Dear design office,

We deliver process chemicals to chip makers in 10 to 20 litre containers. We need a quick-connect coupling: a plug that stays on the container and a socket on the supply line, so that operators can change containers without undoing a screwed joint. We expect to buy 5,000 pairs a year.

It carries hydrofluoric and hydrochloric acid, hydrogen peroxide, ultrapure water and nitrogen, in either direction, at 5 to 50 °C and 0.2 MPa, briefly 0.3 MPa. There must be no metal anywhere, wet or dry. We need 10 L/min of water for a loss of 0.1 MPa. Parted, both halves must shut by themselves and spill no more than 3 ml.

Operators wear gloves and have one hand free. Release should take no more than 25 N, a 100 N squeeze must do no harm, and a knock on one side must not part the coupling. We want to renew worn parts ourselves.

The container neck has an M32 x 1.5 external thread above a 33.5 mm shoulder. Its bore is 24.5 mm to a depth of 6.5, then 20.9 to 12.5, then 20.6 to 16.3. The line is 8 x 10 mm PFA tube with a least bend radius of 100 mm. Our fitters have an adjustable jig that cuts a shallow groove round a tube end.

Coupled, nothing may stand more than 110 mm above the neck's top face, the bent tube included. The container half ships under a hood of 45 mm bore that leaves 50 mm above the neck. The part held in the hand should stay within 60 x 45 mm across, tube connection aside. The pair should weigh no more than 185 g.

Our target price is 120 euros a pair. We assume the usual fluoropolymer maker: extrusion, compression and injection moulding, welding, lining, milling, turning, a clean room, and outside suppliers for stock, seals, tooling and finishing.

Kind regards,
Container logistics

## Design

## What the acids and the pressure ask

The fluids and the ban on metal leave fluoropolymers for everything wetted. They are soft and they creep, so I keep lasting stresses to a few MPa and give springs a long preload.

The plug seals on a 20.6 mm nose. At 0.3 MPa it is pushed out with 0.3 × π/4 × 20.6² = 100 N. The tube sees 0.3 × π/4 × 10² = 24 N. A knock may free one side of the lock, so half of it must hold the full 100 N.

At 10 L/min a 7.5 mm bore (44.2 mm²) runs at 3.8 m/s, a velocity head of 7 kPa. The allowed 0.1 MPa is then 14 velocity heads, which leaves room for two valves and a bend. I take 7.5 mm as the narrowest passage.

## Choosing the layout

| Question | Options | Choice and reason |
|---|---|---|
| Tube exit | Straight back; 90°; 60° to the axis | 60°. Straight back, the bend alone takes 100 + 5 mm of the 110. At 90° the tube nut stands 17.5 mm behind the head, where the fingers go; at 60° it stands 33 mm behind, and the flow turns less |
| Lock | Bayonet; one sliding plate; two opposed plates | Two plates. A bayonet must be turned against the container, and one plate opens at one knock |
| Valve seal | O-ring on the valve; ball on an edge | Ball on an edge: no elastomer in the jet, and a line contact that tolerates tilt |
| Bodies | Machined from billet; moulded, then turned | Moulded. A 90 × 44 × 56 mm billet for the socket is 0.48 kg of PFA, against 179 g for the finished pair. The price decides this |

The hood shapes the plug. From its tip to the spring's seat is 17 + 33 = 50 mm, which already uses up the hood's height. I therefore seat the spring inside the neck, and the tip stands 49 mm above it, the lock's two collars included.

## Seal first, then open

The main O-ring, 20 × 2.5, sits in a 24.8 bore. On the nose it has 2.1 mm of room, a 16% squeeze. A slit backup ring closes its groove, so the ring goes in and out through the mouth.

A pin on the socket valve reaches the plug valve 6.4 mm before home. By then the O-ring already lies 0.9 mm up the full nose. The two valves share the 6.4 mm, and each is stopped at 3.4 so that neither takes it all.

Each valve is a ball of 6.36 mm radius on the edge of a 9 mm hole, meeting it at 45°. Both faces lie only 0.6 mm below their seats' outer faces. What spills is the gap between the halves: π/4 × 20.75² × 6.4 = 2.2 ml, and about 0.2 ml round the nose's taper and in the O-ring's groove.

One PTFE spring serves both halves. It is 39.5 mm free and 33 fitted, at about 0.2 N/mm. Open, it is deflected 6.5 + 3.4 = 9.9 mm. If creep takes 65% of that, 6.435 mm, it still just presses when shut, with 0.065 × 0.2 = 0.013 N. That won't lift an upright container's 4 g valve, so a creep test at 50 °C must set when the springs are renewed.

## A lock that needs both buttons

The plug has a 24.6 collar with a square wall behind it. Two identical plates cross the head, each with a jaw on one side and its button on the other. Pushing a button lifts the far jaw. One button alone leaves the other jaw engaged.

The jaw's edge stands 11.05 mm from the axis and the collar's at 12.3, a catch of 1.25 mm. Pinched together, the plates move 1.65 mm and clear the collar by 0.4 at the jaw's middle and 0.2 at the sides. Going in, the collar cams the jaws open on a lead-in.

With this collar alone, pressure could throw off a plug let go before the click, as its valves are already open. A second, equal collar therefore sits 7.5 mm nearer the tip. The jaws drop in behind it 7.9 mm before home, which is 1.5 mm before the valves touch, so it holds a plug that slides back with both valves shut.

Each jaw has a 0.6 mm deep recess, so one that has not fully closed still holds the collar on a lower ledge. Fully closed, the jaw bears on a crescent 0.8 mm wide, 0.8 × 17.6 = 14 mm². That is 3.5 MPa shared, or 7 MPa with one jaw holding alone. The jaws pass the load to the head's front wall, 6.7 mm thick.

Two leaf springs moulded into each button return it, with an estimated 4 N at rest and 8 N at release. At 4 N per leaf the root sees 4 × 22.5 / (5.9 × 3²/6) = 10 MPa. Half of that lasts at rest, so the creep test must also show that the leaves still close the jaws.

Each button hooks over two barbs on its plate by 0.6 mm, and a closed pad would keep it there for good. A 1.4 mm hole through the pad therefore leads to each barb, where a 1.3 mm pin bends it in by 0.7. The holes lie 0.45 mm from the line on which the plate carries the pad. A 100 N squeeze bends it there with only 50 × 0.45 / (11.6 × 4²/6) = 0.7 MPa, so they don't weaken its middle.

## Holding a slippery tube

PFA tube pulls out of a plain grip, so the ferrule carries a ridge for the groove that the fitters' jig cuts. The nut goes 1.5 turns past finger-tight. On the 7.5° cone that closes the ferrule by 0.39 mm on diameter, against 0.1 mm of play.

## Pieces, materials and processes

| Piece | Material | Process | What it asks of the shape |
|---|---|---|---|
| Socket body | PFA | Injection moulded; mouth, seal bore, guide, seat and cap thread turned | Axial cores, split slides for the lock slot, a loose pin for the branch |
| Plug body | PFA | Injection moulded; spigot, nose and seat turned | Split slides form the two lock grooves |
| Two valves | PFA | Injection moulded; ball turned | Side pins for the ports |
| End cap, spring holder, ferrule nut | PFA | Injection moulded | Threads on unscrewing tools; slit formed in the tool |
| Mounting nut | ETFE | Injection moulded | Unscrewing core, drafted flats |
| Lock plates (2), buttons (2) | ETFE | Injection moulded | Snaps and leaves in the line of draw; side pins for the holes in the buttons |
| Valve springs (2) | PTFE | Turned, slot cut helically | Solid end rings |
| Ferrule, backup ring | PTFE | Turned | One chucking; the ring is then slit |

ETFE is stronger than PFA and stands the fumes, so it takes the lock and the mounting nut. PTFE cannot be injected, but sintered stock turns well and needs no mould. The price also favours repeats: one plate tool, one button tool and one spring serve both sides. The nose, the spigot and the valve seats are turned because a mould seam there would leak.

Bought parts are three O-rings in FEP-covered FKM: 20 × 2.5, 17 × 2 and 19.5 × 3.

## Putting it together

1. Fit the main O-ring and the backup ring through the mouth.
2. Load the socket valve and spring from the rear; screw in the cap with its O-ring.
3. Slide in a lock plate from each side and pinch both buttons on together, so that each backs up the other's plate.
4. Add the ferrule and its nut, finger-tight.
5. Load the plug's valve, spring and holder from the container end until the holder snaps.
6. Fit the spigot's O-ring and snap the mounting nut over the plug's bead.
7. Leak-test the halves apart and coupled.

## Verdict on each target

| Target | Verdict |
|---|---|
| Fluids, no metal | Met by the choice of materials |
| 0.3 MPa, 5 to 50 °C | Lock at 3.5 MPa; tightness, the tube's hold against 24 N, hot creep and the catching of a thrown plug to be tested |
| 10 L/min at 0.1 MPa | To be tested; narrowest passage 44.2 mm² |
| Shuts itself | Seat tightness and spring life to be tested |
| Spill 3 ml | Met, about 2.4 ml |
| Gloves, one hand | One pinch on two 31 × 13 mm buttons, 51 mm across; to be tried with the operators' gloves |
| Release 25 N | To be tested; about 8 N estimated for the leaves, with jaw friction under pressure on top |
| 100 N squeeze | To be tested; up to 50 × 13.55 / (13 × 4²/6) = 19.5 MPa in the button's pad, which must be thicker if it stays bent |
| Knock on one side | The other jaw keeps its 1.25 mm catch; that it bears 7 MPa alone at 50 °C is to be proved |
| Renewable parts | Met: cap unscrews, holder pinches out, backup ring winds out, and two pins free each button, after which the lock plates slide out |
| Neck and tube | Met at nominal size: spigot 24.3, 20.8 and 20.5 in 24.5, 20.9 and 20.6; M32 × 1.5 nut; port for 8 × 10. The buyer must still give the neck's tolerances, as the play is only 0.1 mm |
| 110 mm above neck | Met: socket 100, bent tube about 96 |
| Hood 45 × 50 | Met: 39 × 49 |
| Hand 60 × 45 | Met: 51 × 39 |
| 185 g | Met: about 179. A barrel kept at 34 mm instead of waisted to 24 would add at least 25 g and miss |
| 120 euros | Not costed; moulded bodies and repeated parts serve it, but tools and pieces must be priced for 5,000 pairs a year |

Some weak spots stay open. The soft springs cannot overcome the O-ring's drag, so a plug let go between the two clicks stays there with its valves open. Pressure can throw it back, and the second collar must then stop it. Whether the jaws drop in fast enough and stand the blow must be tested at 0.3 MPa, above all with nitrogen, and this holds up the release. If they are too slow, the buttons need stiffer leaves. Users must push to the second click, as the first already holds against a pull. The spill is whatever is in the line, so the line should be flushed and relieved before parting. It needs a shut-off and a drained vent beside the socket for that, and a pressurised container must be vented first, as 0.2 MPa from either side throws the halves apart with 67 N. Nothing in the coupling prevents that, so the buyer must still confirm that line and container can be vented. Spring life rests on a creep estimate. PFA shrinkage varies by grade, so first mouldings must be measured before the tools are settled.

design.py (build123d, millimetres) builds the pieces and their assembly, and ends with product, the parts list, where each made piece names the folder of its shop programs. Its other words: bodies: what moves as one, the first standing still; joins: how the copies of a body hold; joints: a tree, each at 0 in the pose drawn; after: joints that move first; holds_by: the pair that keeps a setting, or hand, or load; loose: taken away before the rest moves; stops: copies that meet at the end of a range; followers: pushed along until they touch; springs: their two ends; order: each copy with the way it comes from, and how far; show: about six seconds of the product at work; stands: false if it is held, hung or bolted down; comes_out: pulls right out; part_of: the larger machine; limbs: a latch, tab or flap that bends as part of its piece; yearly: how many are made in a year; spec: the ratings, loads, sizes and flows of such a product; turn: leaves its place by turning.

FILE: design.py
"""Metal-free quick-connect coupling, size 3/8: push-button socket and container plug, each with a shut-off valve."""
from math import radians, sqrt, tan

from build123d import *


DRAFT, BORE_DRAFT = 0.75, 0.5
EDGE = 0.3  # broken edges
PLAY = 0.3  # across a running fit
PITCH, RELIEF = 1.5, 0.2  # threads, and how much wider a relief groove is
RING_D, CORD, GLAND = 20, 2.5, 3.2  # main O-ring and the width of its groove
CAP_RING_D, CAP_CORD, CAP_GLAND = 17, 2, 2.8
PLUG_RING_D, PLUG_CORD, PLUG_GLAND = 19.5, 3, 4

# Plug: z runs from the container end to the tip
PLUG_L, TIP_D, TIP_R, TAPER_Z = 65.2, 18.8, 0.8, 59.5
NOSE_D, NOSE_Z = 20.6, 48.7
COLLAR_D, COLLAR_Z, RAMP_D, RAMP_Z = 24.6, 35.2, 24.5, 38.3
SECOND, DIP_Z = 7.5, 40.2  # an equal collar, this much nearer the tip, is caught before the valves touch; the dip between them takes the jaws
GROOVE_D, GROOVE_Z = 22, 29.3
FLANGE_D, FLANGE_Z, FLANGE_TOP = 30, 16.2, 19.5
BEAD_D, BEAD_L = 25.5, 1.2  # the nut snaps over it
SPIGOT_D, SPIGOT_L, SPIGOT_BORE = 20.5, 4.5, 15.5  # slips into the container neck's 20.6 bore
SPIGOT_STEP, RING_SEAT_D, PILOT_D, PILOT_Z = 20.8, 19.7, 24.3, 14  # O-ring groove, between lands for the neck's 20.9 and 24.5 bores
SPIGOT = [(SPIGOT_D - 2 * EDGE, 0), (SPIGOT_D, EDGE), (SPIGOT_D, SPIGOT_L), (SPIGOT_STEP, SPIGOT_L + 0.15), (SPIGOT_STEP, PILOT_Z - PLUG_GLAND)]
HOLDER_Z, HOLDER_MOUTH = 4.5, 14.5
HOLDER_D, HOLDER_BORE, HOLDER_BARB, HOLDER_SLIT = 15.2, 9, 16.1, 2.5
HOLDER_GROOVE, HOLDER_GROOVE_W = 16.3, 1.5
NUT_D, NUT_CORNERS, NUT_AF, NUT_L, RIM_L, NUT_MOUTH = 39, 38.6, 36, 22.5, 4.5, 34
NUT_THREAD = 32  # ISO M32 x 1.5 of the container neck
GRIP_LINES, GRIP_Z, GRIP_R, GRIP_W, GRIP_DEPTH = 6, 9, 100, 0.4, 0.2

# Socket: z runs from the mouth to the end cap, the buttons lie along y, the branch toward +x
SOCKET_L, BODY_L = 92.5, 90
HEAD_L, HEAD_W, HEAD_H, CROWN = 44, 36, 18, 0.9
LOCK_Z = HEAD_H / 2
OVER_PADS, PAD_L, PAD_H, OVER_RIBS, RIB_R = 39, 14.5, 9, 38.6, 2.5
CONE_D, CONE_Z, WAIST_D, WAIST_Z, WAIST_END = 34, 20, 24, 48.5, 66.5
STEP_D, STEP_Z, REAR_D, REAR_Z = 28, 68, 32.5, 84.5
MOUTH_D = 24.8  # guides the plug's shank, and squeezes the main O-ring by 16%
SLEEVE_D = 28.2  # wall round the mouth, between the corings
CATCH_D, CATCH_Z, CATCH_W, SEAL_LEAD = 26.3, 24.9, 2, 0.3  # groove for the backup ring
BACKUP_D, BACKUP_BORE, BACKUP_L, BACKUP_SLIT = 26.2, 21, 1.9, 1
SEAL_END = CATCH_Z + CATCH_W + GLAND
GUIDE_D, FLOOR_Z = 20.75, 41.5  # takes the nose and follows its taper
GUIDE = [(MOUTH_D, SEAL_END), (GUIDE_D, SEAL_END), (GUIDE_D, FLOOR_Z - PLUG_L + TAPER_Z + 1), (TIP_D + 2 * PLAY, FLOOR_Z)]
CHAMBER_D, CHAMBER_END, CAP_STEM_D, CAP_SEAL_D = 17.4, 71.5, 17.1, 20.3
CAP_THREAD, CAP_THREAD_Z = 24, 79  # M24 x 1.5
CAP_RELIEF_Z = CAP_THREAD_Z - 2 * PITCH
CAP_BORE, CAP_BOSS, CAP_KEY, CAP_KEY_DEPTH = 14.4, 1.8, 14, 3.5

# Branch, measured along its own axis from the barrel's
BRANCH_ANGLE, BRANCH_Z, BRANCH_D, BRANCH_L = 60, 48, 14.5, 38
BRANCH_THREAD, BRANCH_PITCH, BRANCH_THREAD_Z = 16, 1, 24  # M16 x 1
TUBE_D, TUBE_BORE, TUBE_STOP = 10, 8, 24  # metric tube 8 x 10
PORT_D = TUBE_D + 0.1
PORT_MOUTH, PORT_ANGLE = 11.6, 7.5
FERRULE_TIP, FERRULE_D, FERRULE_L = 10.9, 12.4, 6
RIDGE_D, RIDGE_Z = 9.7, 3.4  # lies in the groove that the fitter's jig cuts in the tube
RIDGE = [(PORT_D, RIDGE_Z - 0.2), (RIDGE_D, RIDGE_Z), (RIDGE_D, RIDGE_Z + 0.4), (PORT_D, FERRULE_L)]
HEX_AF, HEX_D, HEX_L, HEX_DEPTH, HEX_END_D, HEX_CHAMFER = 22, 25, 17.5, 14.5, 20, 0.5
PIPS, PIP_CIRCLE, PIP_L, PIP_W, PIP_H = 6, 16.5, 5, 2, 0.5
BRANCH = Pos(0, 0, BRANCH_Z) * Rot(0, BRANCH_ANGLE, 0)
PORT_TAPER = 2 * tan(radians(PORT_ANGLE))
FERRULE_CONE = (FERRULE_D - FERRULE_TIP) / PORT_TAPER
FERRULE_Z = BRANCH_L - (PORT_MOUTH - FERRULE_TIP) / PORT_TAPER

# Valves, measured inward from the seat's outer face. A turned ball meets the seat's turned edge along one line, at 45 degrees
SEAT_D, SEAT_LAND = 9, 1
SEAT_CONE_D, SEAT_CONE_Z = 11, 1.6  # a flatter cone behind the edge leads the ball in
BALL_R, BALL_Z = SEAT_D / sqrt(2), SEAT_LAND + SEAT_D / 2
VALVE_D, VALVE_BORE, VALVE_FACE, VALVE_HEAD = 11, 7.5, 0.6, 2.7
FACE_D, BALL_END = 2 * sqrt(BALL_R ** 2 - (BALL_Z - VALVE_FACE) ** 2), BALL_Z - sqrt(BALL_R ** 2 - (VALVE_D / 2) ** 2)
WINDOW_W, WINDOW_L, WINDOW_Z = 5.8, 4.6, 5.3
POCKET_D = 12.8
PLUG_NECK, PLUG_SKIRT, PLUG_POCKET_Z, PLUG_VALVE_L = 8, 14.2, 17, 36
SOCKET_NECK, SOCKET_SKIRT, SOCKET_POCKET_Z, SOCKET_VALVE_L = 10.5, 16.3, 13, 26  # open, the skirt stands behind the branch's mouth
PIN_D, OPENING, LIFT = 4, 6.4, 3.4  # the two valves share the opening; each is stopped at its lift
PIN_L = OPENING + VALVE_FACE

# Valve spring, 0.2 N/mm: 1.4 N shut, 2.1 N open. With 6.5 of preload it still presses after creep has taken 65% of its open deflection
SPRING_D, SPRING_FITTED, SPRING_FREE = 12.5, 33, 39.5
SPRING_LEAD, SPRING_SLOT, SPRING_TURNS = 4.3, 1.6, 8
SLOT_Z = (SPRING_FREE - SPRING_TURNS * SPRING_LEAD - SPRING_SLOT) / 2
CAP_FLOOR, HOLDER_FLOOR = FLOOR_Z + SOCKET_POCKET_Z + SPRING_FITTED, PLUG_L - PLUG_POCKET_Z - SPRING_FITTED
FUNNEL = [(HOLDER_BORE - 0.1, HOLDER_FLOOR), (HOLDER_BORE, HOLDER_FLOOR - 0.8), (HOLDER_MOUTH, HOLDER_Z)]

# Lock, measured from the middle of the head
OVER_BUTTONS, BUTTON_W, BUTTON_H, BUTTON_T = 51, 31, 13, 4
BUTTON_BACK = OVER_BUTTONS / 2 - BUTTON_T
TRAVEL, PINCH = 1.8, 1.65  # one button alone, to the pocket's floor; both together, to the ears of the opposite plates
POCKET_Y, LEDGE_Y, KEY_Y, LAND = 14.4, 10, 7, 2.5
HOOK_Y = POCKET_Y + TRAVEL
PLATE_W, PLATE_T, LAP_GAP, EAR_Y = 29, 4, 0.2, HOOK_Y - 2 * PINCH
JAW_R, JAW_OFFSET, JAW_W, JAW_BACK, JAW_LEAD = 12.5, 1.45, 17.6, 14.5, 2.6
JAW_T = 4.2  # thicker than the arms, as the drafted slot is wider at the jaw
SAFETY_L, SAFETY_DEPTH = 0.8, 0.6  # a jaw that stands this far open still holds the collar on a second, lower catch
PRONG_IN, PRONG_OUT, BARB, BARB_Y = 9.3, 12.5, 0.7, 19
HOOK_X, HOOK_PLAY = PRONG_OUT + 0.1, 0.1
PICK_D, PICK_X = 1.4, 13.1  # holes in the pad, for the pins that free a button
LEAF_ROOT, LEAF_L, LEAF_Y, LEAF_Z, LEAF_W = 11.7, 22.5, 17.2, 0.5, 5.9
FOOT_Y, FOOT_Z = 16.5, 2.6
LEAF_T, LEAF_TIP, LEAF_R, LEAF_PRELOAD = 3, 1.6, 1, 1.3  # about 4 N on each button at rest and 8 N to release

APART, SWING_R, SWING = 91.5, 40, 13
STROKE = APART - PLUG_L + FLOOR_Z


def draft(length, angle=DRAFT):
    """What the draft adds to a diameter over this length."""
    return 2 * length * tan(radians(angle))


def outline(*points, plane=Plane.XY):
    with BuildSketch(plane) as sketch:
        with BuildLine():
            Polyline(*points, close=True)
        make_face()
    return sketch.sketch


def half_section(*points):
    """Half of a round piece's section, from (diameter, z) points."""
    return outline(*[(d / 2, z) for d, z in points], plane=Plane.XZ)


def seat(bore, face, inward):
    """A valve seat's (diameter, z) points, from its outer face to the valve's bore."""
    points = [(SEAT_D, 0), (SEAT_D, SEAT_LAND), (SEAT_CONE_D, SEAT_CONE_Z), (bore, SEAT_CONE_Z + (bore - SEAT_CONE_D) / 2)]
    return [(d, face + inward * z) for d, z in points]


def lock_room():
    """One side of the head's cross slot: plate slot, a deep and a shallow ledge that key the plate, button pocket, and four corings."""
    width, height, slot = BUTTON_W + PLAY, BUTTON_H + PLAY, PLATE_T + 0.2
    with BuildPart() as room:
        for x, y, w, h in [(0, 0, PLATE_W + PLAY, slot), (-width / 4, KEY_Y, width / 2 - draft(LEDGE_Y - KEY_Y), slot + draft(KEY_Y)),
                           (0, LEDGE_Y, width, slot + draft(LEDGE_Y)), (0, POCKET_Y, width + draft(POCKET_Y - LEDGE_Y), height)]:
            for place in y, HEAD_L / 2:
                with BuildSketch(Plane.XZ.offset(place)), Locations((x, 0)):
                    Rectangle(w + draft(place - y), h + draft(place - y))
            loft()
    with BuildPart() as corings:
        with BuildSketch(Plane.XZ.offset(POCKET_Y)):
            Rectangle(BUTTON_W, BUTTON_H)
            Rectangle(BUTTON_W, PLATE_T + 2 * LAND, mode=Mode.SUBTRACT)
            Rectangle(MOUTH_D / 2, BUTTON_H, mode=Mode.SUBTRACT)
        extrude(amount=-POCKET_Y, taper=DRAFT)
        Cylinder(SLEEVE_D / 2, HEAD_H, mode=Mode.SUBTRACT)
    return room.part + corings.part


def socket_bores():
    """The mouth, ring groove and nose guide; the valve seat, chamber and cap seal; and the branch's passage, tube socket and cone."""
    port, lip, core = PORT_D + draft(BRANCH_L - TUBE_STOP), CATCH_Z + CATCH_W, CAP_THREAD - PITCH + 0.1
    with BuildPart() as front:
        revolve(half_section((0, 0), (MOUTH_D + 2 * EDGE, 0), (MOUTH_D, EDGE), (MOUTH_D, CATCH_Z), (CATCH_D, CATCH_Z), (CATCH_D, lip),
                             (MOUTH_D + SEAL_LEAD, lip), (MOUTH_D, lip + SEAL_LEAD), *GUIDE, (0, FLOOR_Z)))
    with BuildPart() as rear:
        revolve(half_section((0, FLOOR_Z), *seat(CHAMBER_D - draft(CHAMBER_END - FLOOR_Z - VALVE_HEAD), FLOOR_Z, 1),
                             (CHAMBER_D, CHAMBER_END), (CAP_SEAL_D, CHAMBER_END), (CAP_SEAL_D + draft(CAP_GLAND), CHAMBER_END + CAP_GLAND),
                             (core - draft(BODY_L - CAP_RELIEF_Z), CAP_RELIEF_Z), (core, BODY_L), (0, BODY_L)))
    with BuildPart() as branch:
        revolve(half_section((0, 0), (TUBE_BORE - draft(TUBE_STOP), 0), (TUBE_BORE, TUBE_STOP), (PORT_D, TUBE_STOP),
                             (port, BRANCH_L - (PORT_MOUTH - port) / PORT_TAPER), (PORT_MOUTH, BRANCH_L), (0, BRANCH_L)))
    return front.part, rear.part, BRANCH * branch.part


def make_socket_body():
    with BuildPart() as branch:
        revolve(half_section((0, 0), (BRANCH_D, 0), (BRANCH_D, BRANCH_THREAD_Z - BRANCH_PITCH), (BRANCH_THREAD, BRANCH_THREAD_Z),
                             (BRANCH_THREAD, BRANCH_L - BRANCH_PITCH / 2), (BRANCH_D, BRANCH_L), (0, BRANCH_L)))
    with BuildPart() as body:
        # Head: crowned long sides, each with a rib and a pad, and a drafted back
        with BuildSketch():
            with BuildLine():
                for x, y, crown in (HEAD_W / 2, HEAD_L / 2, CROWN), (-HEAD_W / 2, -HEAD_L / 2, -CROWN):
                    ThreePointArc((x, -y), (x + crown, 0), (x, y))
                    Line((x, y), (-x, y))
            make_face()
        extrude(amount=HEAD_H + 1)
        y, low = HEAD_L / 2, HEAD_H - draft(HEAD_L / 2) / 2
        extrude(outline((-y, low), (0, HEAD_H), (y, low), (y, CONE_Z), (-y, CONE_Z), plane=Plane.YZ), HEAD_W, both=True, mode=Mode.SUBTRACT)
        chamfer(body.edges().group_by(Axis.Z)[0], EDGE)
        with BuildSketch(Plane.XZ), Locations((0, LOCK_Z)):
            SlotOverall(OVER_RIBS, 2 * RIB_R)
        extrude(amount=HEAD_L / 2, both=True, taper=DRAFT)
        with BuildSketch(Plane.XZ), Locations((0, LOCK_Z)):
            Rectangle(OVER_PADS, PAD_H)
        extrude(amount=PAD_L / 2, both=True, taper=DRAFT)
        # Waisted barrel and branch
        revolve(half_section((0, HEAD_H - 1), (CONE_D, HEAD_H - 1), (CONE_D, CONE_Z), (WAIST_D, WAIST_Z), (WAIST_D, WAIST_END),
                             (STEP_D, STEP_Z), (REAR_D, REAR_Z), (REAR_D, BODY_L - EDGE), (REAR_D - 2 * EDGE, BODY_L), (0, BODY_L)))
        add(BRANCH * branch.part)
        for bore in socket_bores():
            add(bore, mode=Mode.SUBTRACT)
        # The cap's thread and its relief
        revolve(half_section((0, BODY_L), (CAP_THREAD, BODY_L), (CAP_THREAD, CAP_THREAD_Z), (CAP_THREAD + RELIEF, CAP_THREAD_Z),
                             (CAP_THREAD + RELIEF, CAP_RELIEF_Z), (0, CAP_RELIEF_Z)), mode=Mode.SUBTRACT)
        room = lock_room()
        with Locations((0, 0, LOCK_Z)), PolarLocations(0, 2):
            add(room, mode=Mode.SUBTRACT)
    return body.part


def make_lock_plate():
    """The jaw lies at +y. Its arms lap past the other plate's, one above and one below, to the button at -y.
    One ear is longer: a plate put in upside down stops 3 short and cannot reach its button."""
    tip, shoulder = PLAY - BUTTON_BACK, HOOK_PLAY - HOOK_Y
    with BuildPart() as plate:
        with BuildSketch():
            Circle(JAW_BACK)
            Rectangle(JAW_W, 2 * EAR_Y)
            Rectangle(JAW_W, HOOK_Y, align=(Align.CENTER, Align.MIN), mode=Mode.INTERSECT)
        extrude(amount=JAW_T / 2, both=True)
        # The button's hook lies between barb and shoulder, and pushes in line with the arm's neck
        for side, ear in (Plane.XY, KEY_Y), (Plane.XY.rotated((0, 180, 0)), LEDGE_Y):
            extrude(outline((JAW_W / 2, 0), (PRONG_IN, 0), (PRONG_IN, tip), (PRONG_OUT - EDGE, tip),
                            (PRONG_OUT + BARB, -BARB_Y - 0.5), (PRONG_OUT + BARB, -BARB_Y), (PRONG_OUT, -BARB_Y),
                            (PRONG_OUT, shoulder), (PLATE_W / 2, shoulder), (PLATE_W / 2, ear), (BUTTON_W / 2, ear),
                            (BUTTON_W / 2, EAR_Y), (JAW_W / 2, EAR_Y), plane=side.offset(-PLATE_T / 2)), (PLATE_T - LAP_GAP) / 2, dir=side.z_dir)
        with BuildSketch(), Locations((0, -(JAW_OFFSET + TRAVEL) / 2)):
            SlotCenterToCenter(TRAVEL - JAW_OFFSET, 2 * JAW_R, rotation=90)
        extrude(amount=PLATE_T, both=True, mode=Mode.SUBTRACT)
        # Lead-in for the collar, across jaw and front arm
        with BuildSketch(Plane.XY.offset(-JAW_T / 2)), Locations((0, -EDGE)):
            Circle(JAW_R + EDGE)
        with BuildSketch(Plane.XY.offset(JAW_LEAD - JAW_T / 2)), Locations((0, -JAW_OFFSET)):
            Circle(JAW_R - 0.05)
        loft(mode=Mode.SUBTRACT)
        with Locations((0, -SAFETY_L, JAW_T / 2)):
            Cylinder(COLLAR_D / 2, 2 * SAFETY_DEPTH, mode=Mode.SUBTRACT)
    return plate.part


def make_button():
    """A pad at -y with a hook at each end, and two tapered leaf springs whose feet stand into the pocket's floor by their preload."""
    tip, gap, inside = LEAF_ROOT - LEAF_L, BUTTON_BACK - LEAF_Y - LEAF_T, -BUTTON_BACK - 1
    foot, root = FOOT_Y + LEAF_TIP - POCKET_Y + LEAF_PRELOAD, (LEAF_ROOT, -LEAF_Y - LEAF_T)
    with BuildPart() as leaf:
        with BuildSketch(Plane.XY.offset(LEAF_Z)):
            with BuildLine():
                notch = ThreePointArc(root, (LEAF_ROOT + gap / 2, gap / 2 - BUTTON_BACK), (LEAF_ROOT, -BUTTON_BACK - 0.1))
                Polyline(notch @ 1, (LEAF_ROOT, inside), (PLATE_W / 2, inside), (PLATE_W / 2, -LEAF_Y),
                         (LEAF_ROOT, -LEAF_Y), (tip, -FOOT_Y), (tip, -FOOT_Y - LEAF_TIP), root)
            make_face()
            with Locations((tip, foot / 2 - FOOT_Y - LEAF_TIP)):
                SlotOverall(foot, 2 * LEAF_R, rotation=90)
        extrude(amount=LEAF_W, taper=DRAFT)
        with Locations((BARB - PRONG_IN, 0)):  # the tip passes over the plate's arm
            Box(BUTTON_W, OVER_BUTTONS, 2 * FOOT_Z, align=(Align.MAX, Align.CENTER, Align.CENTER), mode=Mode.SUBTRACT)
    with BuildPart() as button:
        with BuildSketch():
            add(outline((0, -OVER_BUTTONS / 2), (BUTTON_W / 2, -OVER_BUTTONS / 2), (BUTTON_W / 2, -HOOK_Y),
                        (HOOK_X, -HOOK_Y), (HOOK_X, -BARB_Y), (HOOK_X + BARB, -BARB_Y), (HOOK_X + BARB, -BUTTON_BACK), (0, -BUTTON_BACK)))
            mirror(about=Plane.YZ)
        extrude(amount=BUTTON_H / 2, both=True, taper=DRAFT)
        chamfer([e for e in button.edges() if e.center().Y < EDGE - OVER_BUTTONS / 2 and abs(e.center().Z) > 1], EDGE)
        add([leaf.part, Rot(0, 180, 0) * leaf.part])
        # Through each hole a pin bends the plate's barb inward, clear of the hook
        with BuildSketch(Plane.XZ.offset(BARB_Y)), Locations((PICK_X, -PLATE_T / 4), (-PICK_X, PLATE_T / 4)):
            Circle(PICK_D / 2)
        extrude(amount=OVER_BUTTONS / 2 - BARB_Y, taper=-DRAFT, mode=Mode.SUBTRACT)
    return button.part


def valve_bore(pocket, length):
    with BuildPart() as bore:
        revolve(half_section((0, length), (POCKET_D + draft(length - pocket, BORE_DRAFT), length), (POCKET_D, pocket),
                             (VALVE_BORE + draft(pocket), pocket), (VALVE_BORE, VALVE_HEAD), (0, VALVE_HEAD)))
    return bore.part


def valve_window(reach):
    with BuildPart() as window:
        with BuildSketch(Plane.XZ), Locations((0, WINDOW_Z)):
            RectangleRounded(WINDOW_W, WINDOW_L, 1)
        extrude(amount=reach, taper=-DRAFT)
    return window.part


def valve(neck, skirt, pocket, length, pin=0):
    """A closed ball head, two side ports behind it, and a skirt that guides it and takes the spring."""
    shoulder, bore, window = neck + (skirt - VALVE_D) / 2, valve_bore(pocket, length), valve_window(VALVE_D)
    with BuildPart() as poppet:
        with BuildSketch(Plane.XZ):
            with BuildLine():
                ball = RadiusArc((FACE_D / 2, VALVE_FACE), (VALVE_D / 2, BALL_END), -BALL_R)
                Polyline(ball @ 1, ((VALVE_D + draft(neck)) / 2, neck), (skirt / 2, shoulder),
                         ((skirt + draft(length - shoulder, BORE_DRAFT)) / 2, length), (0, length), (0, VALVE_FACE), ball @ 0)
            make_face()
        revolve()
        add(bore, mode=Mode.SUBTRACT)
        with PolarLocations(0, 2):
            add(window, mode=Mode.SUBTRACT)
        if pin:
            revolve(half_section((0, -pin), (PIN_D - draft(pin), -pin), (PIN_D, VALVE_FACE), (0, VALVE_FACE)))
    return poppet.part


def make_socket_valve():
    return valve(SOCKET_NECK, SOCKET_SKIRT, SOCKET_POCKET_Z, SOCKET_VALVE_L, PIN_L)


def make_plug_valve():
    return valve(PLUG_NECK, PLUG_SKIRT, PLUG_POCKET_Z, PLUG_VALVE_L)


def make_valve_spring():
    """A PTFE tube with a right-hand helical slot between closed end rings."""
    top = SLOT_Z + SPRING_SLOT
    with BuildPart() as slot:  # its ends are drawn square, without the blade's short run-out
        with BuildLine():
            Helix(SPRING_LEAD, SPRING_LEAD, SPRING_D / 2, center=(0, 0, SLOT_Z))
        sweep(half_section((VALVE_BORE - 1, SLOT_Z), (SPRING_D + 1, SLOT_Z), (SPRING_D + 1, top), (VALVE_BORE - 1, top)), is_frenet=True)
    with BuildPart() as spring:
        revolve(half_section((VALVE_BORE, 0), (SPRING_D, 0), (SPRING_D, SPRING_FREE), (VALVE_BORE, SPRING_FREE)))
        for turn in range(SPRING_TURNS):
            add(Pos(0, 0, turn * SPRING_LEAD) * slot.part, mode=Mode.SUBTRACT)
    return spring.part


def make_end_cap():
    """Closes the barrel, seats the spring and stops the valve."""
    tip, floor, shoulder = FLOOR_Z + SOCKET_VALVE_L + LIFT, CAP_FLOOR, CHAMBER_END + CAP_GLAND
    with BuildPart() as cap:
        revolve(half_section((0, floor - CAP_BOSS), (VALVE_BORE - 1, floor - CAP_BOSS), (VALVE_BORE - PLAY, floor), (CAP_BORE, floor),
                             (CAP_BORE + draft(floor - tip), tip), (CAP_STEM_D - draft(shoulder - tip), tip), (CAP_STEM_D, shoulder),
                             (CAP_SEAL_D - 0.2, shoulder), (CAP_THREAD, CAP_THREAD_Z - 1), (CAP_THREAD, BODY_L),
                             (REAR_D, BODY_L), (REAR_D, SOCKET_L), (0, SOCKET_L)))
        fillet(cap.edges().group_by(Axis.Z)[-1], 1)
        with BuildSketch(Plane.XY.offset(SOCKET_L)):
            RegularPolygon((CAP_KEY + PLAY) / 2, 6, major_radius=False)
        extrude(amount=-CAP_KEY_DEPTH, taper=DRAFT, mode=Mode.SUBTRACT)
    return cap.part


def make_backup_ring():
    """Closes the main O-ring's groove. It is slit, and is wound into its own groove and picked out again like a key ring."""
    with BuildPart() as ring:
        revolve(half_section((BACKUP_BORE + 2 * EDGE, 0), (BACKUP_D, 0), (BACKUP_D, BACKUP_L), (BACKUP_BORE, BACKUP_L), (BACKUP_BORE, 2 * EDGE)))
        with Locations((BACKUP_D / 2, 0)):
            Box(BACKUP_D / 2, BACKUP_SLIT, 3 * BACKUP_L, mode=Mode.SUBTRACT)
    return ring.part


def make_ferrule():
    with BuildPart() as ferrule:
        revolve(half_section((FERRULE_D, FERRULE_L), (FERRULE_D, FERRULE_CONE), (FERRULE_TIP, 0), (PORT_D, 0), *RIDGE))
    return ferrule.part


def make_ferrule_nut():
    with BuildPart() as nut:
        with BuildSketch():
            RegularPolygon(HEX_AF / 2, 6, major_radius=False)
        extrude(amount=HEX_L, taper=DRAFT)
        revolve(half_section((BRANCH_THREAD + 1, 0), (HEX_D - 2, 0), (HEX_D, HEX_CHAMFER), (HEX_D - draft(HEX_L), HEX_L - 2 * HEX_CHAMFER),
                             (HEX_END_D, HEX_L), (TUBE_D + PLAY, HEX_L), (TUBE_D + PLAY, HEX_DEPTH),
                             (BRANCH_THREAD, HEX_DEPTH), (BRANCH_THREAD, HEX_CHAMFER)), mode=Mode.INTERSECT)
        with BuildSketch(Plane.XY.offset(HEX_L)), PolarLocations(PIP_CIRCLE / 2, PIPS):
            SlotOverall(PIP_L, PIP_W, rotation=90)
        extrude(amount=PIP_H, taper=10)
    return nut.part


def plug_bore():
    with BuildPart() as bore:
        revolve(half_section((0, PLUG_L), *seat(SPIGOT_BORE - draft(PLUG_L - VALVE_HEAD, BORE_DRAFT), PLUG_L, -1), (SPIGOT_BORE, 0), (0, 0)))
    return bore.part


def make_plug_body():
    bore, bead, groove = plug_bore(), NUT_L + PLAY, HOLDER_Z + HOLDER_GROOVE_W
    with BuildPart() as body:
        # Spigot, O-ring groove, flange, shank, two lock grooves, each with its collar, and nose
        revolve(half_section((0, 0), *SPIGOT, (RING_SEAT_D, PILOT_Z - PLUG_GLAND), (RING_SEAT_D, PILOT_Z), (PILOT_D - 0.1, PILOT_Z),
                             (PILOT_D, FLANGE_Z), (FLANGE_D - 0.1, FLANGE_Z), (FLANGE_D, FLANGE_TOP), (COLLAR_D, FLANGE_TOP),
                             (COLLAR_D, bead), (BEAD_D, bead), (BEAD_D, bead + EDGE), (COLLAR_D, bead + BEAD_L),
                             (COLLAR_D, GROOVE_Z - 1), (GROOVE_D, GROOVE_Z), (GROOVE_D, COLLAR_Z), (COLLAR_D, COLLAR_Z),
                             (RAMP_D, RAMP_Z), (GROOVE_D, DIP_Z), (GROOVE_D, COLLAR_Z + SECOND), (COLLAR_D, COLLAR_Z + SECOND),
                             (RAMP_D, RAMP_Z + SECOND), (NOSE_D, NOSE_Z), (NOSE_D, TAPER_Z), (TIP_D, PLUG_L), (0, PLUG_L)))
        fillet(body.edges().group_by(Axis.Z)[-1], TIP_R)
        for z in RAMP_Z, RAMP_Z + SECOND:
            fillet(body.edges().filter_by_position(Axis.Z, z - 0.1, z + 0.1), 1.5)
        # Seat and valve bore, and the groove for the holder's barb
        add(bore, mode=Mode.SUBTRACT)
        revolve(half_section((0, HOLDER_Z), (HOLDER_GROOVE, HOLDER_Z), (HOLDER_GROOVE, groove), (0, groove)), mode=Mode.SUBTRACT)
    return body.part


def make_spring_holder():
    """Seats the spring and stops the valve. Its slit lets the barb snap in, and the flow rinse the bore round it."""
    tip, pocket, ramp = PLUG_L - PLUG_VALVE_L - LIFT, POCKET_D + PLAY, HOLDER_Z + HOLDER_GROOVE_W
    taper = draft(tip - HOLDER_FLOOR, BORE_DRAFT)
    with BuildPart() as holder:
        revolve(half_section(*FUNNEL, (HOLDER_BARB, HOLDER_Z), (HOLDER_BARB, HOLDER_Z + 2 * EDGE), (HOLDER_D, ramp),
                             (HOLDER_D - draft(tip - ramp, BORE_DRAFT), tip), (pocket + taper, tip), (pocket, HOLDER_FLOOR)))
        with BuildSketch(Plane.XY.offset(tip)), Locations((-HOLDER_D / 2, 0)):
            Rectangle(HOLDER_D, HOLDER_SLIT + draft(tip - HOLDER_Z))
        extrude(amount=-tip, taper=DRAFT, mode=Mode.SUBTRACT)
    return holder.part


def make_mounting_nut():
    with BuildPart() as nut:
        with BuildSketch(Plane.XY.offset(RIM_L)):
            RegularPolygon(NUT_AF / 2, 6, major_radius=False)
        extrude(amount=NUT_L - RIM_L, taper=DRAFT)
        revolve(half_section((0, RIM_L), (NUT_CORNERS, RIM_L), (NUT_CORNERS - draft(NUT_L), NUT_L - 1),
                             (NUT_AF - 1, NUT_L), (0, NUT_L)), mode=Mode.INTERSECT)
        with BuildSketch(Plane.XY.offset(RIM_L)):
            Circle(NUT_D / 2)
        extrude(amount=-RIM_L, taper=DRAFT)
        fillet(nut.edges().group_by(Axis.Z)[0], 1)
        revolve(half_section((0, 0), (NUT_MOUTH, 0), (NUT_MOUTH - draft(RIM_L), RIM_L), (NUT_THREAD, RIM_L + 1), (NUT_THREAD, FLANGE_TOP),
                             (BEAD_D + PLAY, FLANGE_TOP), (COLLAR_D + PLAY, FLANGE_TOP + BEAD_L), (COLLAR_D + PLAY, NUT_L), (0, NUT_L)),
                mode=Mode.SUBTRACT)
        heights = [GRIP_Z + n * PITCH for n in range(GRIP_LINES)]
        with PolarLocations(NUT_AF / 2 + GRIP_R - GRIP_DEPTH, 6, 30), Locations(*[(-draft(z - RIM_L) / 2, 0, z) for z in heights]):
            Cylinder(GRIP_R, GRIP_W, mode=Mode.SUBTRACT)
    return nut.part


def make_o_ring(bore, cord):
    with BuildPart() as ring:
        Torus((bore + cord) / 2, cord / 2)
    return ring.part


SOCKET = Pos(0, 0, FERRULE_Z + FERRULE_L + HEX_L - HEX_DEPTH + PIP_H) * Rot(0, 0, 90) * Rot(0, 180 - BRANCH_ANGLE, 0) * Pos(0, 0, -BRANCH_Z)
PLUG = SOCKET * Pos(0, SWING_R) * Rot(0, 0, SWING) * Pos(0, -SWING_R, -APART)
PORT = SOCKET * BRANCH
SOCKET_SEAT, PLUG_SEAT = SOCKET * Pos(0, 0, FLOOR_Z), PLUG * Pos(0, 0, PLUG_L) * Rot(0, 180, 0)
LOCKS = [SOCKET * Pos(0, 0, LOCK_Z) * Rot(0, 0, turn) for turn in (0, 180)]

if __name__ == "__main__":
    lock_plate, button, spring = make_lock_plate(), make_button(), make_valve_spring()
    assembly = Compound(children=[
        SOCKET * make_socket_body(),  # Socket body-1
        *[place * lock_plate for place in LOCKS],  # Lock plate
        *[place * button for place in LOCKS],  # Button
        SOCKET * Pos(0, 0, CATCH_Z) * make_backup_ring(),  # Backup ring-1
        SOCKET * Pos(0, 0, SEAL_END - GLAND / 2) * make_o_ring(RING_D, CORD),  # Main O-ring-1
        SOCKET_SEAT * Rot(0, 0, 90) * make_socket_valve(),  # Socket valve-1
        SOCKET * Pos(0, 0, CAP_FLOOR - SPRING_FREE) * spring,  # Valve spring-1
        PLUG * Pos(0, 0, HOLDER_FLOOR) * spring,  # Valve spring-2
        SOCKET * Pos(0, 0, CHAMBER_END + CAP_GLAND / 2) * make_o_ring(CAP_RING_D, CAP_CORD),  # Cap O-ring-1
        SOCKET * make_end_cap(),  # End cap-1
        PORT * Pos(0, 0, FERRULE_Z) * make_ferrule(),  # Ferrule-1
        PORT * Pos(0, 0, FERRULE_Z + FERRULE_L - HEX_DEPTH) * Rot(0, 0, -10) * make_ferrule_nut(),  # Ferrule nut-1
        PLUG * make_plug_body(),  # Plug body-1
        PLUG_SEAT * Rot(0, 0, 90) * make_plug_valve(),  # Plug valve-1
        PLUG * make_spring_holder(),  # Spring holder-1
        PLUG * Pos(0, 0, PILOT_Z - PLUG_GLAND / 2) * make_o_ring(PLUG_RING_D, PLUG_CORD),  # Plug O-ring-1
        PLUG * Rot(0, 0, -20) * make_mounting_nut(),  # Mounting nut-1
    ])


def at(place, x=0, y=0, z=0):
    return [round(v, 4) for v in (place * Pos(x, y, z)).position]


def way(place, x=0, y=0, z=0):
    return list((place * Pos(x, y, z)).position - place.position)


def thread(male, d, start, end, pitch=PITCH):
    return {"male": male, "d": d, "pitch": pitch, "from": start, "to": end}


def made(folder, material, *threads):
    finish = {"PFA": "#b4b6b8 plastic", "ETFE": "#d2d3d4 plastic", "PTFE": "white plastic"}[material]
    return {"folder": folder, "material": material, "finish": finish, "threads": list(threads)}


def o_ring(bore, cord):
    return {"bought": f"O-ring {bore} x {cord}, FEP-covered FKM", "material": "rubber FKM", "finish": "dark grey plastic",
            "grams": round(0.0048 * (bore + cord) * cord ** 2, 1)}  # the wetted sheath is FEP


FORWARD, REARWARD = way(SOCKET, z=-1), way(SOCKET, z=1)
SIDES = list(enumerate(LOCKS, 1))
PRESSED, RELEASED = {"button 1": PINCH, "button 2": PINCH}, {"button 1": 0, "button 2": 0}
IN_LINE = {"connect.turn": -SWING}

product = {
    "name": "PFA quick-connect coupling, socket and plug",
    "yearly": 5000,
    "pieces": {
        "Socket body": made("socket_body", "PFA", thread(False, CAP_THREAD, [0, 0, BODY_L], [0, 0, CAP_THREAD_Z]),
                            thread(True, BRANCH_THREAD, at(BRANCH, z=BRANCH_L), at(BRANCH, z=BRANCH_THREAD_Z), BRANCH_PITCH)),
        "Lock plate": made("lock_plate", "ETFE"),
        "Button": made("button", "ETFE"),
        "Backup ring": made("backup_ring", "PTFE"),
        "Socket valve": made("socket_valve", "PFA"),
        "Valve spring": made("valve_spring", "PTFE"),
        "End cap": made("end_cap", "PFA", thread(True, CAP_THREAD, [0, 0, CAP_THREAD_Z - PITCH], [0, 0, BODY_L])),
        "Ferrule": made("ferrule", "PTFE"),
        "Ferrule nut": made("ferrule_nut", "PFA", thread(False, BRANCH_THREAD, [0, 0, 0], [0, 0, HEX_DEPTH], BRANCH_PITCH)),
        "Plug body": made("plug_body", "PFA"),
        "Plug valve": made("plug_valve", "PFA"),
        "Spring holder": made("spring_holder", "PFA"),
        "Mounting nut": made("mounting_nut", "ETFE", thread(False, NUT_THREAD, [0, 0, RIM_L + 1], [0, 0, FLANGE_TOP])),
        "Main O-ring": o_ring(RING_D, CORD),
        "Cap O-ring": o_ring(CAP_RING_D, CAP_CORD),
        "Plug O-ring": o_ring(PLUG_RING_D, PLUG_CORD),
    },
    "bodies": {
        "socket": ["Socket body-1"],
        "plug": ["Plug body-1", "Spring holder-1", "Plug O-ring-1", "Valve spring-2"],
        "nut": ["Mounting nut-1"],
        "tube nut": ["Ferrule nut-1"],
        "socket poppet": ["Socket valve-1"],
        "plug poppet": ["Plug valve-1"],
        **{f"lock {n}": [f"Lock plate-{n}", f"Button-{n}"] for n, _ in SIDES},
    },
    "joins": [
        ["Mounting nut-1", "Plug body-1", "snap"],  # captive behind the bead, but free to turn
        ["Backup ring-1", "Socket body-1", "snap"],
        ["Spring holder-1", "Plug body-1", "snap"],
        *[[f"Button-{n}", f"Lock plate-{n}", "snap"] for n, _ in SIDES],
    ],
    "joints": [
        # The buttons are pressed only to part; on the way in the collar cams the jaws open
        {"name": "connect", "type": "turn-slide", "on": "socket", "moves": "plug", "at": at(SOCKET, y=SWING_R), "axis": REARWARD,
         "range": {"slide": [0, STROKE], "turn": [-SWING, 0]}, "comes_out": True, "loose": True, "after": {**PRESSED, **IN_LINE},
         "holds_by": ["Lock plate-1", "Plug body-1"]},
        {"name": "nut", "type": "hinge", "on": "plug", "moves": "nut", "at": at(PLUG, z=FLANGE_TOP), "axis": REARWARD},
        {"name": "tube nut", "type": "screw", "on": "socket", "moves": "tube nut", "at": at(PORT), "axis": way(PORT, z=1), "pitch": BRANCH_PITCH,
         "range": [0, 12 * 360], "comes_out": True},  # 0 is finger-tight; 1.5 turns further in crush the ferrule on the tube
        {"name": "socket valve", "type": "slide", "on": "socket", "moves": "socket poppet", "at": at(SOCKET_SEAT), "axis": REARWARD, "range": [0, LIFT]},
        {"name": "plug valve", "type": "slide", "on": "plug", "moves": "plug poppet", "at": at(PLUG_SEAT), "axis": FORWARD, "range": [0, LIFT]},
        *[{"name": f"button {n}", "type": "slide", "on": "socket", "moves": f"lock {n}", "at": at(place), "axis": way(place, y=1), "range": [0, TRAVEL]}
          for n, place in SIDES],
    ],
    "stops": [
        {"joint": "connect.slide", "at": STROKE, "between": ["Plug body-1", "Socket body-1"]},
        {"joint": "socket valve", "at": 0, "between": ["Socket valve-1", "Socket body-1"]},
        {"joint": "socket valve", "at": LIFT, "between": ["Socket valve-1", "End cap-1"]},
        {"joint": "plug valve", "at": 0, "between": ["Plug valve-1", "Plug body-1"]},
        {"joint": "plug valve", "at": LIFT, "between": ["Plug valve-1", "Spring holder-1"]},
        *[{"joint": f"button {n}", "at": end, "between": [f"{piece}-{n}", "Socket body-1"]}
          for n, _ in SIDES for piece, end in (("Lock plate", 0), ("Button", TRAVEL))],
    ],
    "limbs": [{"name": f"leaf {n}{name}", "of": f"Button-{n}", "range": [0, 8], "axis": way(place, z=s),
               "at": at(place, s * LEAF_ROOT, -LEAF_Y - LEAF_T / 2, s * (LEAF_Z + LEAF_W / 2)),
               "box": [[min(-s * PRONG_OUT, s * LEAF_ROOT), PLAY - BUTTON_BACK, min(0, s * BUTTON_H)],
                       [max(-s * PRONG_OUT, s * LEAF_ROOT), 0, max(0, s * BUTTON_H)]]}
              for n, place in SIDES for name, s in (("a", 1), ("b", -1))],
    "followers": [
        {"joint": "socket valve", "between": ["Socket valve-1", "Plug valve-1"], "toward": -1},
        {"joint": "plug valve", "between": ["Plug valve-1", "Socket valve-1"], "toward": -1},
        *[{"joint": f"leaf {n}{name}", "between": [f"leaf {n}{name}", "Socket body-1"], "toward": -1} for n, _ in SIDES for name in "ab"],
    ],
    "springs": [
        {"copy": "Valve spring-1", "from": ["socket", at(SOCKET, z=CAP_FLOOR)], "to": ["socket poppet", at(SOCKET_SEAT, z=SOCKET_POCKET_Z)]},
        {"copy": "Valve spring-2", "from": ["plug", at(PLUG, z=HOLDER_FLOOR)], "to": ["plug poppet", at(PLUG_SEAT, z=PLUG_POCKET_Z)]},
    ],
    "order": [
        {"put": ["Socket body-1"]},
        *[{"put": [copy], "from": FORWARD, "travel": 40} for copy in ("Main O-ring-1", "Backup ring-1")],
        *[{"put": [copy], "from": REARWARD, "travel": 60} for copy in ("Socket valve-1", "Valve spring-1")],
        {"group": "cap", "steps": [{"put": ["End cap-1"]}, {"put": ["Cap O-ring-1"], "from": FORWARD, "travel": 10}]},
        {"put": ["@cap"], "from": REARWARD, "travel": 40},  # cap and ferrule nut are screwed in
        *[{"put": [f"Lock plate-{n}"], "from": way(place, y=1), "travel": 50} for n, place in SIDES],
        # The buttons are pinched home together: each backs up the ears of the plate that the other snaps on to
        *[{"put": [f"Button-{n}"], "from": way(place, y=-1), "travel": 15} for n, place in SIDES],
        *[{"put": [copy], "from": way(PORT, z=1), "travel": 20} for copy in ("Ferrule-1", "Ferrule nut-1")],
        {"group": "plug", "steps": [
            {"put": ["Plug body-1"]},
            *[{"put": [copy], "from": FORWARD, "travel": 70} for copy in ("Plug valve-1", "Valve spring-2", "Spring holder-1", "Plug O-ring-1")],
            {"put": ["Mounting nut-1"], "from": REARWARD, "travel": 70},
        ]},
        {"put": ["@plug"], "from": FORWARD, "travel": 20},
    ],
    "show": [
        {"move": {"nut": 120, **IN_LINE}, "seconds": 0.8},
        {"move": {"connect.slide": STROKE - 8 - SECOND}, "seconds": 1.2},
        {"move": {"connect.slide": STROKE - 5.5 - SECOND, **PRESSED}, "seconds": 0.3},  # the collar nearer the tip cams the jaws open
        {"move": {"connect.slide": STROKE - SECOND}, "seconds": 0.5},
        {"move": RELEASED, "seconds": 0.2},  # first click: held, with the valves still shut
        {"move": {"connect.slide": STROKE - 5.5, **PRESSED}, "seconds": 0.3},  # the collar cams the jaws open
        {"move": {"connect.slide": STROKE}, "seconds": 0.7},  # the valves lift each other
        {"move": RELEASED, "seconds": 0.2},  # the jaws drop into the groove
        {"move": RELEASED, "seconds": 0.8},
        {"move": PRESSED, "seconds": 0.7},
        {"move": {"connect.slide": 0}, "seconds": 1.2},
        {"move": {"connect.turn": 0, **RELEASED}, "seconds": 0.3},
    ],
    "stands": False,
    "part_of": "chemical container and its supply line",
    "spec": {
        "grams": 179, "bar": 2, "range_c": [5, 50], "meets": ["HF", "HCl", "H2O2", "ultrapure water", "N2"],
        "wetted": ["Socket body-1", "Socket valve-1", "End cap-1", "Ferrule-1", "Plug body-1", "Plug valve-1", "Spring holder-1",
                   "Valve spring-1", "Valve spring-2", "Main O-ring-1", "Cap O-ring-1", "Plug O-ring-1"],
        "mates": [["Mounting nut-1", "M32x1.5", at(PLUG), FORWARD], ["Plug body-1", "container neck spigot 20.6", at(PLUG), FORWARD],
                  ["Socket body-1", "ferrule port 8 x 10", at(PORT, z=BRANCH_L), way(PORT, z=1)]],
        "flows": [{"of": "water", "bar": 2, "bore": 7.5, "in": at(SOCKET, z=STROKE - APART + 2), "out": at(PORT, z=TUBE_STOP - 2),
                   "open": {"connect.slide": STROKE, **IN_LINE}, "shut": {"connect.slide": STROKE - OPENING, **IN_LINE}}],
        "loads": [{"in": "Socket body-1", "bar": 3}, {"in": "Plug body-1", "bar": 3}, {"joint": "button 1", "newtons": 100},
                  # 3 bar on the nose pushes the collar against both jaws
                  *[{"on": f"Lock plate-{n}", "newtons": 50, "way": FORWARD, "at": at(place, y=COLLAR_D / 2, z=JAW_T / 2)} for n, place in SIDES]],
    },
}
